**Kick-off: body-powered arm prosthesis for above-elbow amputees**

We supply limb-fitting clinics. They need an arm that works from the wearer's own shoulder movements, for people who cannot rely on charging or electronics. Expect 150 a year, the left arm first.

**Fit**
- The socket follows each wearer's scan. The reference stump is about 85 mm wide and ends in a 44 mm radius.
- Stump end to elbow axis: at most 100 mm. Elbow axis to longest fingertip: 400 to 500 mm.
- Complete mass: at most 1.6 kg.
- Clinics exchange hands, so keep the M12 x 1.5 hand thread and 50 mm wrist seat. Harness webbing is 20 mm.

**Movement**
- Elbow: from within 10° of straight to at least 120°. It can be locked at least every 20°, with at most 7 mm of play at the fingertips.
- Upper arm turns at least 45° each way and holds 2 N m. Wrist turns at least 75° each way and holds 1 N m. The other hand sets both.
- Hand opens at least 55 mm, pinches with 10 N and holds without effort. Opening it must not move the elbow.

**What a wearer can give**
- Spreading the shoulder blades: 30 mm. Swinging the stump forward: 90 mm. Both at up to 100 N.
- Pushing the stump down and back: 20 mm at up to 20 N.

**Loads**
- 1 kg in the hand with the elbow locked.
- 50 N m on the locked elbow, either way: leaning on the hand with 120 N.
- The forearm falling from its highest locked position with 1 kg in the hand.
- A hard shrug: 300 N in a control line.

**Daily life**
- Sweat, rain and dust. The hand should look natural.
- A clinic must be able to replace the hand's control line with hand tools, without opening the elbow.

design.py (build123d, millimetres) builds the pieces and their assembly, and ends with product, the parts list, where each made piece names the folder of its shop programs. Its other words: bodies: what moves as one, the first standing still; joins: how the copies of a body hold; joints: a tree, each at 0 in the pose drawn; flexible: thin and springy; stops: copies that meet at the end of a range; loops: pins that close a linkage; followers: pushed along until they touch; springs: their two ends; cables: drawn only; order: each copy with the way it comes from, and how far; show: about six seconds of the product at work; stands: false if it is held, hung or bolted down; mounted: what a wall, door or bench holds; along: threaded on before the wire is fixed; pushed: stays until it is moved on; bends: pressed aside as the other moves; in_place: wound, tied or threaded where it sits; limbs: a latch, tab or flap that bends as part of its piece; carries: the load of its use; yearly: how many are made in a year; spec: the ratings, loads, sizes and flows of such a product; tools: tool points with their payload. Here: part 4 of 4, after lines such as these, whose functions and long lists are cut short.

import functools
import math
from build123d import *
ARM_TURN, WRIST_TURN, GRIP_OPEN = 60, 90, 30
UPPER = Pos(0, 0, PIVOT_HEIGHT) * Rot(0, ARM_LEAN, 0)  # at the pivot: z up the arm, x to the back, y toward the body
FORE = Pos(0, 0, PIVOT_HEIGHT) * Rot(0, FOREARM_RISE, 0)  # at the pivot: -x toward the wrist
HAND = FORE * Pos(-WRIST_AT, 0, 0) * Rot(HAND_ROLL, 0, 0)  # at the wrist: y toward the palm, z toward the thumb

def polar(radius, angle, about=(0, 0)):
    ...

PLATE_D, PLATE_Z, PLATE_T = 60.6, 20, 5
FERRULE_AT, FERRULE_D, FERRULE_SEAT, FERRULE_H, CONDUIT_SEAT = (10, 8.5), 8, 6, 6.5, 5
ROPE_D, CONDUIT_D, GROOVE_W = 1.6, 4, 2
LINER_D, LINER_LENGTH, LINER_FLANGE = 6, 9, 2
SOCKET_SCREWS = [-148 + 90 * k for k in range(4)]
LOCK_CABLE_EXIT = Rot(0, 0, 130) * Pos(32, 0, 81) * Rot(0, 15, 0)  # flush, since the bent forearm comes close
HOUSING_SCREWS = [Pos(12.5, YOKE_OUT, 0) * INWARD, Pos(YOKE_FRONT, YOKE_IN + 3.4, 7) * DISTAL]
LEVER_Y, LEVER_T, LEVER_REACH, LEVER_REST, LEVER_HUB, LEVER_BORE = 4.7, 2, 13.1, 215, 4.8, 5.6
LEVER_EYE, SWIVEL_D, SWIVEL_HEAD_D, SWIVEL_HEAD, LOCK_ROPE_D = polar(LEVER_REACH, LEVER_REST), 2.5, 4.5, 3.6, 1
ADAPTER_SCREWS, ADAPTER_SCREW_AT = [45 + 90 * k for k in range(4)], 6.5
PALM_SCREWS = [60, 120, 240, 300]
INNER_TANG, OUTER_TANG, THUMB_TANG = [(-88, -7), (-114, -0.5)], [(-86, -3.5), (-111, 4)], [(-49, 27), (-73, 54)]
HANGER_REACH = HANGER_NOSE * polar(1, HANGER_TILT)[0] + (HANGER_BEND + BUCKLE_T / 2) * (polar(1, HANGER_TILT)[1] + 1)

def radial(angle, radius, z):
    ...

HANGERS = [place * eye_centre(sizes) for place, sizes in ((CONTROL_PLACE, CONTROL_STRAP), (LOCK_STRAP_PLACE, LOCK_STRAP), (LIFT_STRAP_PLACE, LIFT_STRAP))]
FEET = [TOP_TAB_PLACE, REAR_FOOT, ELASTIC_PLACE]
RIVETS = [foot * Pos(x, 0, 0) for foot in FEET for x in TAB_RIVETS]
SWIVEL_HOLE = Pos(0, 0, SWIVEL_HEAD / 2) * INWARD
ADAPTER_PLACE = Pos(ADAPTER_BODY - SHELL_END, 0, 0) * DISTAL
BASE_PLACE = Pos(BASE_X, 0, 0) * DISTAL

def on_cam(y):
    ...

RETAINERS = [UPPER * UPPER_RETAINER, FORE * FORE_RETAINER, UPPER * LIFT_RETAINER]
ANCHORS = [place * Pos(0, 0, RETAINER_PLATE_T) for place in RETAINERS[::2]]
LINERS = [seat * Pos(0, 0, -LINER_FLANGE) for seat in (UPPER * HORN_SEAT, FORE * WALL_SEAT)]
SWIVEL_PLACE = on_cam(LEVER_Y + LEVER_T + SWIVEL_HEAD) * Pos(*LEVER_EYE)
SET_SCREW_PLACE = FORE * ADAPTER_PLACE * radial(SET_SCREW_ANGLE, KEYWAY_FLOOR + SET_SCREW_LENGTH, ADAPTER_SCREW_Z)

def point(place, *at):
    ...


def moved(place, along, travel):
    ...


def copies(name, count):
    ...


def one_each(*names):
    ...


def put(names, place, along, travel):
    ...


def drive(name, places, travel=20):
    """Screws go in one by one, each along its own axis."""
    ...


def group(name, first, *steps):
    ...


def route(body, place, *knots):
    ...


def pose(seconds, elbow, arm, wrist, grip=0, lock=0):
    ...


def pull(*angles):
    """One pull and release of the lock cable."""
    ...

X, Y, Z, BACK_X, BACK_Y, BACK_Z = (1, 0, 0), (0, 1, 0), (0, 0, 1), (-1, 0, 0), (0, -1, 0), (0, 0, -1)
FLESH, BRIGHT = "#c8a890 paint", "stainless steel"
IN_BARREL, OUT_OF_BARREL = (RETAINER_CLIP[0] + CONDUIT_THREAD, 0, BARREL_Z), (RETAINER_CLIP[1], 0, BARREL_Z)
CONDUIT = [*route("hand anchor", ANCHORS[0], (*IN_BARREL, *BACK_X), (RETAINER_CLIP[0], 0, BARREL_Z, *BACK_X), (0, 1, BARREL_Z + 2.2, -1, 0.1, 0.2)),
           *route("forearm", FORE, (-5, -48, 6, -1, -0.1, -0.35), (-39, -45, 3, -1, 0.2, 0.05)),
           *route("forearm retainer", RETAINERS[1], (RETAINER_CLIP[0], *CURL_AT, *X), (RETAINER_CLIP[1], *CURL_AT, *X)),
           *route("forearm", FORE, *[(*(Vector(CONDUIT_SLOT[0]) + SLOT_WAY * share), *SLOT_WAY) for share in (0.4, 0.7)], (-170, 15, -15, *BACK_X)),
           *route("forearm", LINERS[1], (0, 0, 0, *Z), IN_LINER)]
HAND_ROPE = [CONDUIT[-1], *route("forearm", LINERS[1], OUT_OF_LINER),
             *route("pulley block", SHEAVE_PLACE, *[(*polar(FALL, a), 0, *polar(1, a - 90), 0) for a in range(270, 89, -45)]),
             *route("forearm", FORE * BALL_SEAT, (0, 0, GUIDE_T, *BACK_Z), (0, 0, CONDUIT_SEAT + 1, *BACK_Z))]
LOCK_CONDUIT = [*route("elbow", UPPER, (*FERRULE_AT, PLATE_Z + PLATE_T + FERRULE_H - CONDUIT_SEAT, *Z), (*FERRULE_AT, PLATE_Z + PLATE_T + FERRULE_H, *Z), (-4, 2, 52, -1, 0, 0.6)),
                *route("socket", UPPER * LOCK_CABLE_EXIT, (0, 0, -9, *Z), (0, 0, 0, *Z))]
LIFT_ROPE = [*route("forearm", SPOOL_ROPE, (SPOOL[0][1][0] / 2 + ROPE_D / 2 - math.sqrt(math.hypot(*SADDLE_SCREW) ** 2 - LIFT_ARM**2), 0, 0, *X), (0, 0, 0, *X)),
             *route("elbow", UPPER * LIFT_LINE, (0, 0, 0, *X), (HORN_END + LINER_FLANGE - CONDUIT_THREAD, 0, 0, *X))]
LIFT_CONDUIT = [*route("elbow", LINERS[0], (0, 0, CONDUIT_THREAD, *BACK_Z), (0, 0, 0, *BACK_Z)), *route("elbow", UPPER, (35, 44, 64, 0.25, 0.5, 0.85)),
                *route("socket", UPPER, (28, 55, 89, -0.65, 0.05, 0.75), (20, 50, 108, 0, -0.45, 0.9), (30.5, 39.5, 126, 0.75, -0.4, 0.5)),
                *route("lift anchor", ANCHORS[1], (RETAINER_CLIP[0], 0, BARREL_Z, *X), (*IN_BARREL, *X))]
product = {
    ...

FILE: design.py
    # Supply: the wearer's shoulders, through a triple-control harness; there is no motor, sensor, battery or board. Each line has a buckle to set it.
    # Lock: its strap runs down the front, beside the elastic. Pushing the stump down and back pulls 15 mm with 14 N, and slackens the other two
    # The ropes end in swaged balls, the lift rope at its spool in a swaged eye, and the conduits have PTFE liners; none of these is drawn
    "cables": [
        {"d": CONDUIT_D, "finish": BRIGHT, "through": CONDUIT},
        {"d": ROPE_D, "finish": BRIGHT, "through": [*route("socket", HANGERS[0], (HANGER_REACH, 0, 0, *X)), *route("hand anchor", ANCHORS[0], (*OUT_OF_BARREL, *BACK_X)), CONDUIT[0]]},
        {"d": ROPE_D, "finish": BRIGHT, "through": HAND_ROPE},
        {"d": CONDUIT_D, "finish": BRIGHT, "through": LOCK_CONDUIT},
        {"d": LOCK_ROPE_D, "finish": BRIGHT, "through": [*route("rope swivel", SWIVEL_PLACE * SWIVEL_HOLE, (0, 0, -3, *Z), (0, 0, 2.5, *Z)), *route("elbow", UPPER, (*FERRULE_AT, PLATE_Z, *Z)), LOCK_CONDUIT[0]]},
        {"d": LOCK_ROPE_D, "finish": BRIGHT, "through": [LOCK_CONDUIT[-1], *route("socket", UPPER * LOCK_CABLE_EXIT, (0, 0, 26, *Z)), *route("socket", HANGERS[1], (HANGER_REACH, 0, 0, *BACK_X))]},
        {"d": ROPE_D, "finish": BRIGHT, "through": LIFT_ROPE},
        {"d": CONDUIT_D, "finish": BRIGHT, "through": LIFT_CONDUIT},
        {"d": ROPE_D, "finish": BRIGHT, "through": [LIFT_CONDUIT[-1], *route("lift anchor", ANCHORS[1], (*OUT_OF_BARREL, *X)), *route("socket", HANGERS[2], (HANGER_REACH, 0, 0, *BACK_X))]},
    ],
    "order": [
        {"put": ["Yoke-1"]},
        put("Bush-1", UPPER, Y, 12), put("Bush-2", UPPER, BACK_Y, 12),
        put("Bumper-1", UPPER, BACK_X, 40),
        group("dog", "Dog-1", put("Dog spring-1", UPPER, Y, 15)), put("@dog", UPPER, Z, 45), put("Dog pin-1", UPPER, BACK_Y, 30),
        # The dog clocks the sector, and the sleeves pilot its hubs, so the shaft has only the saddle's squares to find.
        group("sector", "Stop arm-1", put("Sector dowel-1", UPPER, BACK_Y, 15), put("Sector-1", UPPER, BACK_Y, 15)), put("@sector", UPPER, Z, 45),
        put("Sleeve-1", UPPER, BACK_Y, 25), put("Sleeve-2", UPPER, Y, 25), put("Housing strip-1", UPPER, BACK_Y, 15), put("Housing strip-2", UPPER, Y, 15),
        put("Saddle-1", FORE, BACK_X, 60), put("Elbow shaft-1", UPPER, BACK_Y, 75),
        group("lever", "Pawl-1", put("Pawl pin-1", UPPER, BACK_Y, 15), put("Lock lever-1", UPPER, Y, 15), put("Pawl spring-1", UPPER, Y, 15),
              put("Rope swivel-1", UPPER, Y, 15), put("Swivel clip-1", on_cam(0), (*polar(-1, LEVER_REST), 0), 8)),
        group("top", "Base plate-1", put("Turntable stud-1", UPPER, BACK_Z, 30), put("Ferrule-1", UPPER, Z, 15), put("Cage-1", UPPER, BACK_Z, 20),
              put(copies("Cage screw", 2), UPPER, BACK_Z, 35), {"put": ["@lever"], "path": [moved(UPPER, BACK_Y, 3.5), moved(UPPER, BACK_Z, 30)]},
              {"put": ["Lever spring-1"], "path": [moved(UPPER, BACK_X, 3), moved(UPPER, Z, 0.8), moved(UPPER, BACK_X, 30)]}, put("Index wheel-1", UPPER, X, 30), put("Wave washer-1", UPPER, X, 30),
              put("Cam pin-1", UPPER, Y, 30), put("Clip-1", UPPER, BACK_Z, 15)),
        put("@top", UPPER, Z, 40), put(copies("Yoke screw", 4), UPPER, Z, 20),
        *(put(f"{name}-1", UPPER, Z, 30) for name in ("Friction disc", "Turntable", "Thrust washer", "Disc spring", "Friction nut")),
        put("Elbow housing-1", UPPER, BACK_Z, 70), *drive(copies("Housing screw", 2), [UPPER * place for place in HOUSING_SCREWS]), put("Eye liner-1", LINERS[0], BACK_Z, 12),
        put("Forearm shell-1", FORE, BACK_X, 130), *(put(f"{name}-{k}", FORE, side, 20) for k, side in ((1, BACK_Y), (2, Y)) for name in ("Pivot collar", "Pivot screw")),
        *(put(copy, RETAINERS[1], Z, 20) for copy in ("Retainer plate-2", "Retainer-1", "Retainer washer-2", "Saddle screw-1")), put("Saddle nut-1", FORE, Y, 10),
        *(put(copy, FORE, Y, 20) for copy in ("Lift spool-1", "Saddle screw-2")), put("Saddle nut-2", FORE, BACK_Y, 10),
        {"put": ["Eye liner-2"], "path": [moved(FORE, X, LINER_LENGTH + 1), moved(FORE, Y, 60)]}, put("Wrist adapter-1", FORE, BACK_X, 20),
        *drive(copies("Adapter screw", 4), [FORE * ADAPTER_PLACE * radial(a, 0, 0) for a in ADAPTER_SCREWS]),
        group("rod", "Pull rod-1", put("Pull link-1", HAND, BACK_X, 20), put("Rod pin-1", HAND, Z, 15)),
        group("thumb", "Thumb core-1", put("Thumb hub-1", HAND, Z, 45), put("Hub nut-1", HAND, BACK_Z, 40), put("Thumb link-1", HAND, BACK_Z, 10), put("Link pin-1", HAND, BACK_Z, 15)),
        group("hand", "Rotator-1", *(put(f"{name}-1", HAND, BACK_X, 45) for name in ("Stop pin", "Friction ring", "Hand base", "Hand frame")),
              put(copies("Frame screw", 4), HAND, BACK_X, 15), *(put(f"{name}-2", HAND, BACK_X, 25) for name in ("Thrust washer", "Disc spring", "Friction nut")),
              put("@rod", HAND, BACK_X, 60), put("Shim-1", HAND, X, 30),
              put("@thumb", HAND, Y, 50), put("Thumb axle-1", HAND, Z, 50), put("Clip-4", HAND, Y, 15),
              group("cranks", "Spring pin-1", put("Inner finger core-1", HAND, BACK_Z, 35), put("Finger spacer-1", HAND, BACK_Z, 25), put("Inner finger core-2", HAND, BACK_Z, 15),
                    put("Clip-3", HAND, Y, 15)),
              put("@cranks", HAND, BACK_X, 40), put("Finger shaft-1", HAND, Z, 70),
              *(put(f"{name}-{k}", HAND, side, 25) for k, side in ((1, Z), (2, BACK_Z)) for name in ("Finger journal", "Outer finger core", "Finger washer", "Finger screw")),
              put("Pull pin-1", HAND, Z, 35), put("Clip-2", HAND, BACK_Y, 15), put(copies("Grip spring", 2), HAND, Y, 30),
              put("Back shell-1", HAND, BACK_Y, 40), put("Palm shell-1", HAND, Y, 70),
              *(put(f"{name} cover-1", HAND, (*(Vector(line[1]) - Vector(line[0])),), 35)
                for name, line in (("Index", OUTER_TANG), ("Middle", INNER_TANG), ("Ring", INNER_TANG), ("Little", OUTER_TANG), ("Thumb", THUMB_TANG))),
              *drive(copies("Shell screw", 4), [HAND * BASE_PLACE * radial(a, 0, 0) for a in PALM_SCREWS])),
        put("@hand", HAND, BACK_X, 40), put("Set screw-1", SET_SCREW_PLACE, Z, 30),
        group("block", "Clevis-1", put("Cable nipple-1", FORE, X, 40), put("Sheave-1", FORE, X, 25), put("Sheave pin-1", FORE, Z, 20), put("Clip-5", FORE, BACK_X, 10)),
        {"put": ["@block"], "path": [moved(FORE, X, 8), moved(FORE, Y, 50)]},
        *(put(copy, FORE, Y, 40) for copy in ("Insert-2", "Hatch cover-1", "Hatch screw-1")), put("Glove-1", HAND, BACK_X, 340),
        group("socket", "Socket-1", *(put(copy, place, Z, 15) for place, plate, k in zip(ANCHORS, (1, 3), (1, 2))
                                      for copy in (f"Insert-{plate}", f"Retainer plate-{plate}", f"Anchor retainer-{k}", f"Retainer washer-{plate}", f"Retainer screw-{k}")),
              *drive(one_each("Top tab", "Rear tab", "Elastic strap"), FEET),
              *drive(copies("Rivet washer", len(RIVETS)), RIVETS, 8), *drive(copies("Rivet", len(RIVETS)), RIVETS, 8)),
        put("@socket", UPPER, Z, 40), *drive(copies("Socket screw", 4), [UPPER * radial(a, 0, 0) for a in SOCKET_SCREWS]),
        {"put": ["Guide ring-1"], "along": "Rear tab-1"}, {"put": ["Buckle-4"], "along": "Top tab-1"}, {"put": ["Shoulder strap-1"], "in_place": "threaded"},
        {"put": ["Buckle strap-1"], "in_place": "threaded"}, put("Armpit loop-1", UPPER, X, 120), put("Front strap-1", Location(), Z, 90), put("Lift keeper-1", Location(), Z, 90),
        *(step for k, (keeper, line) in enumerate([("Buckle strap-1", "Control strap-1"), ("Front strap-1", "Lock strap-1"), ("Lift keeper-1", "Lift strap-1")], 1)
          for step in ({"put": [f"Buckle-{k}"], "along": keeper}, {"put": [line], "in_place": "threaded"}, {"put": [f"Hanger-{k}"], "along": line})),
    ],
    "show": [
        *pull(0, 0, 0), pose(1.1, -60, 25, 45), pose(0.7, -60, 25, 45, grip=29), pose(0.5, -60, 25, 45, grip=11),
        pose(1.4, 40, -35, -50, grip=11), pose(0.9, 0, 0, 0, grip=11), *pull(0, 0, 0),
    ],
    "tools": [{"on": "Glove-1", "at": point(HAND, -105, 30, 10), "payload_kg": 1}],
    "carries": [{"on": ["Glove-1"], "newtons": 10}],
    "spec": {
        "grams": 1300,
        "mates": [["Rotator-1", "M12x1.5"], ["Wrist adapter-1", "M12x1.5"]],
        "loads": [{"joint": "elbow", "newton_metres": 50}],  # the lock's rating: leaning on the hand with 120 N; the forearm and 1 kg ask for 6.2
        "work": [{"drive": "pull rod", "by": "arm", "out": "grip", "travel": GRIP_OPEN}],
    },
    "stands": False,
    "mounted": ["Socket-1"],
}
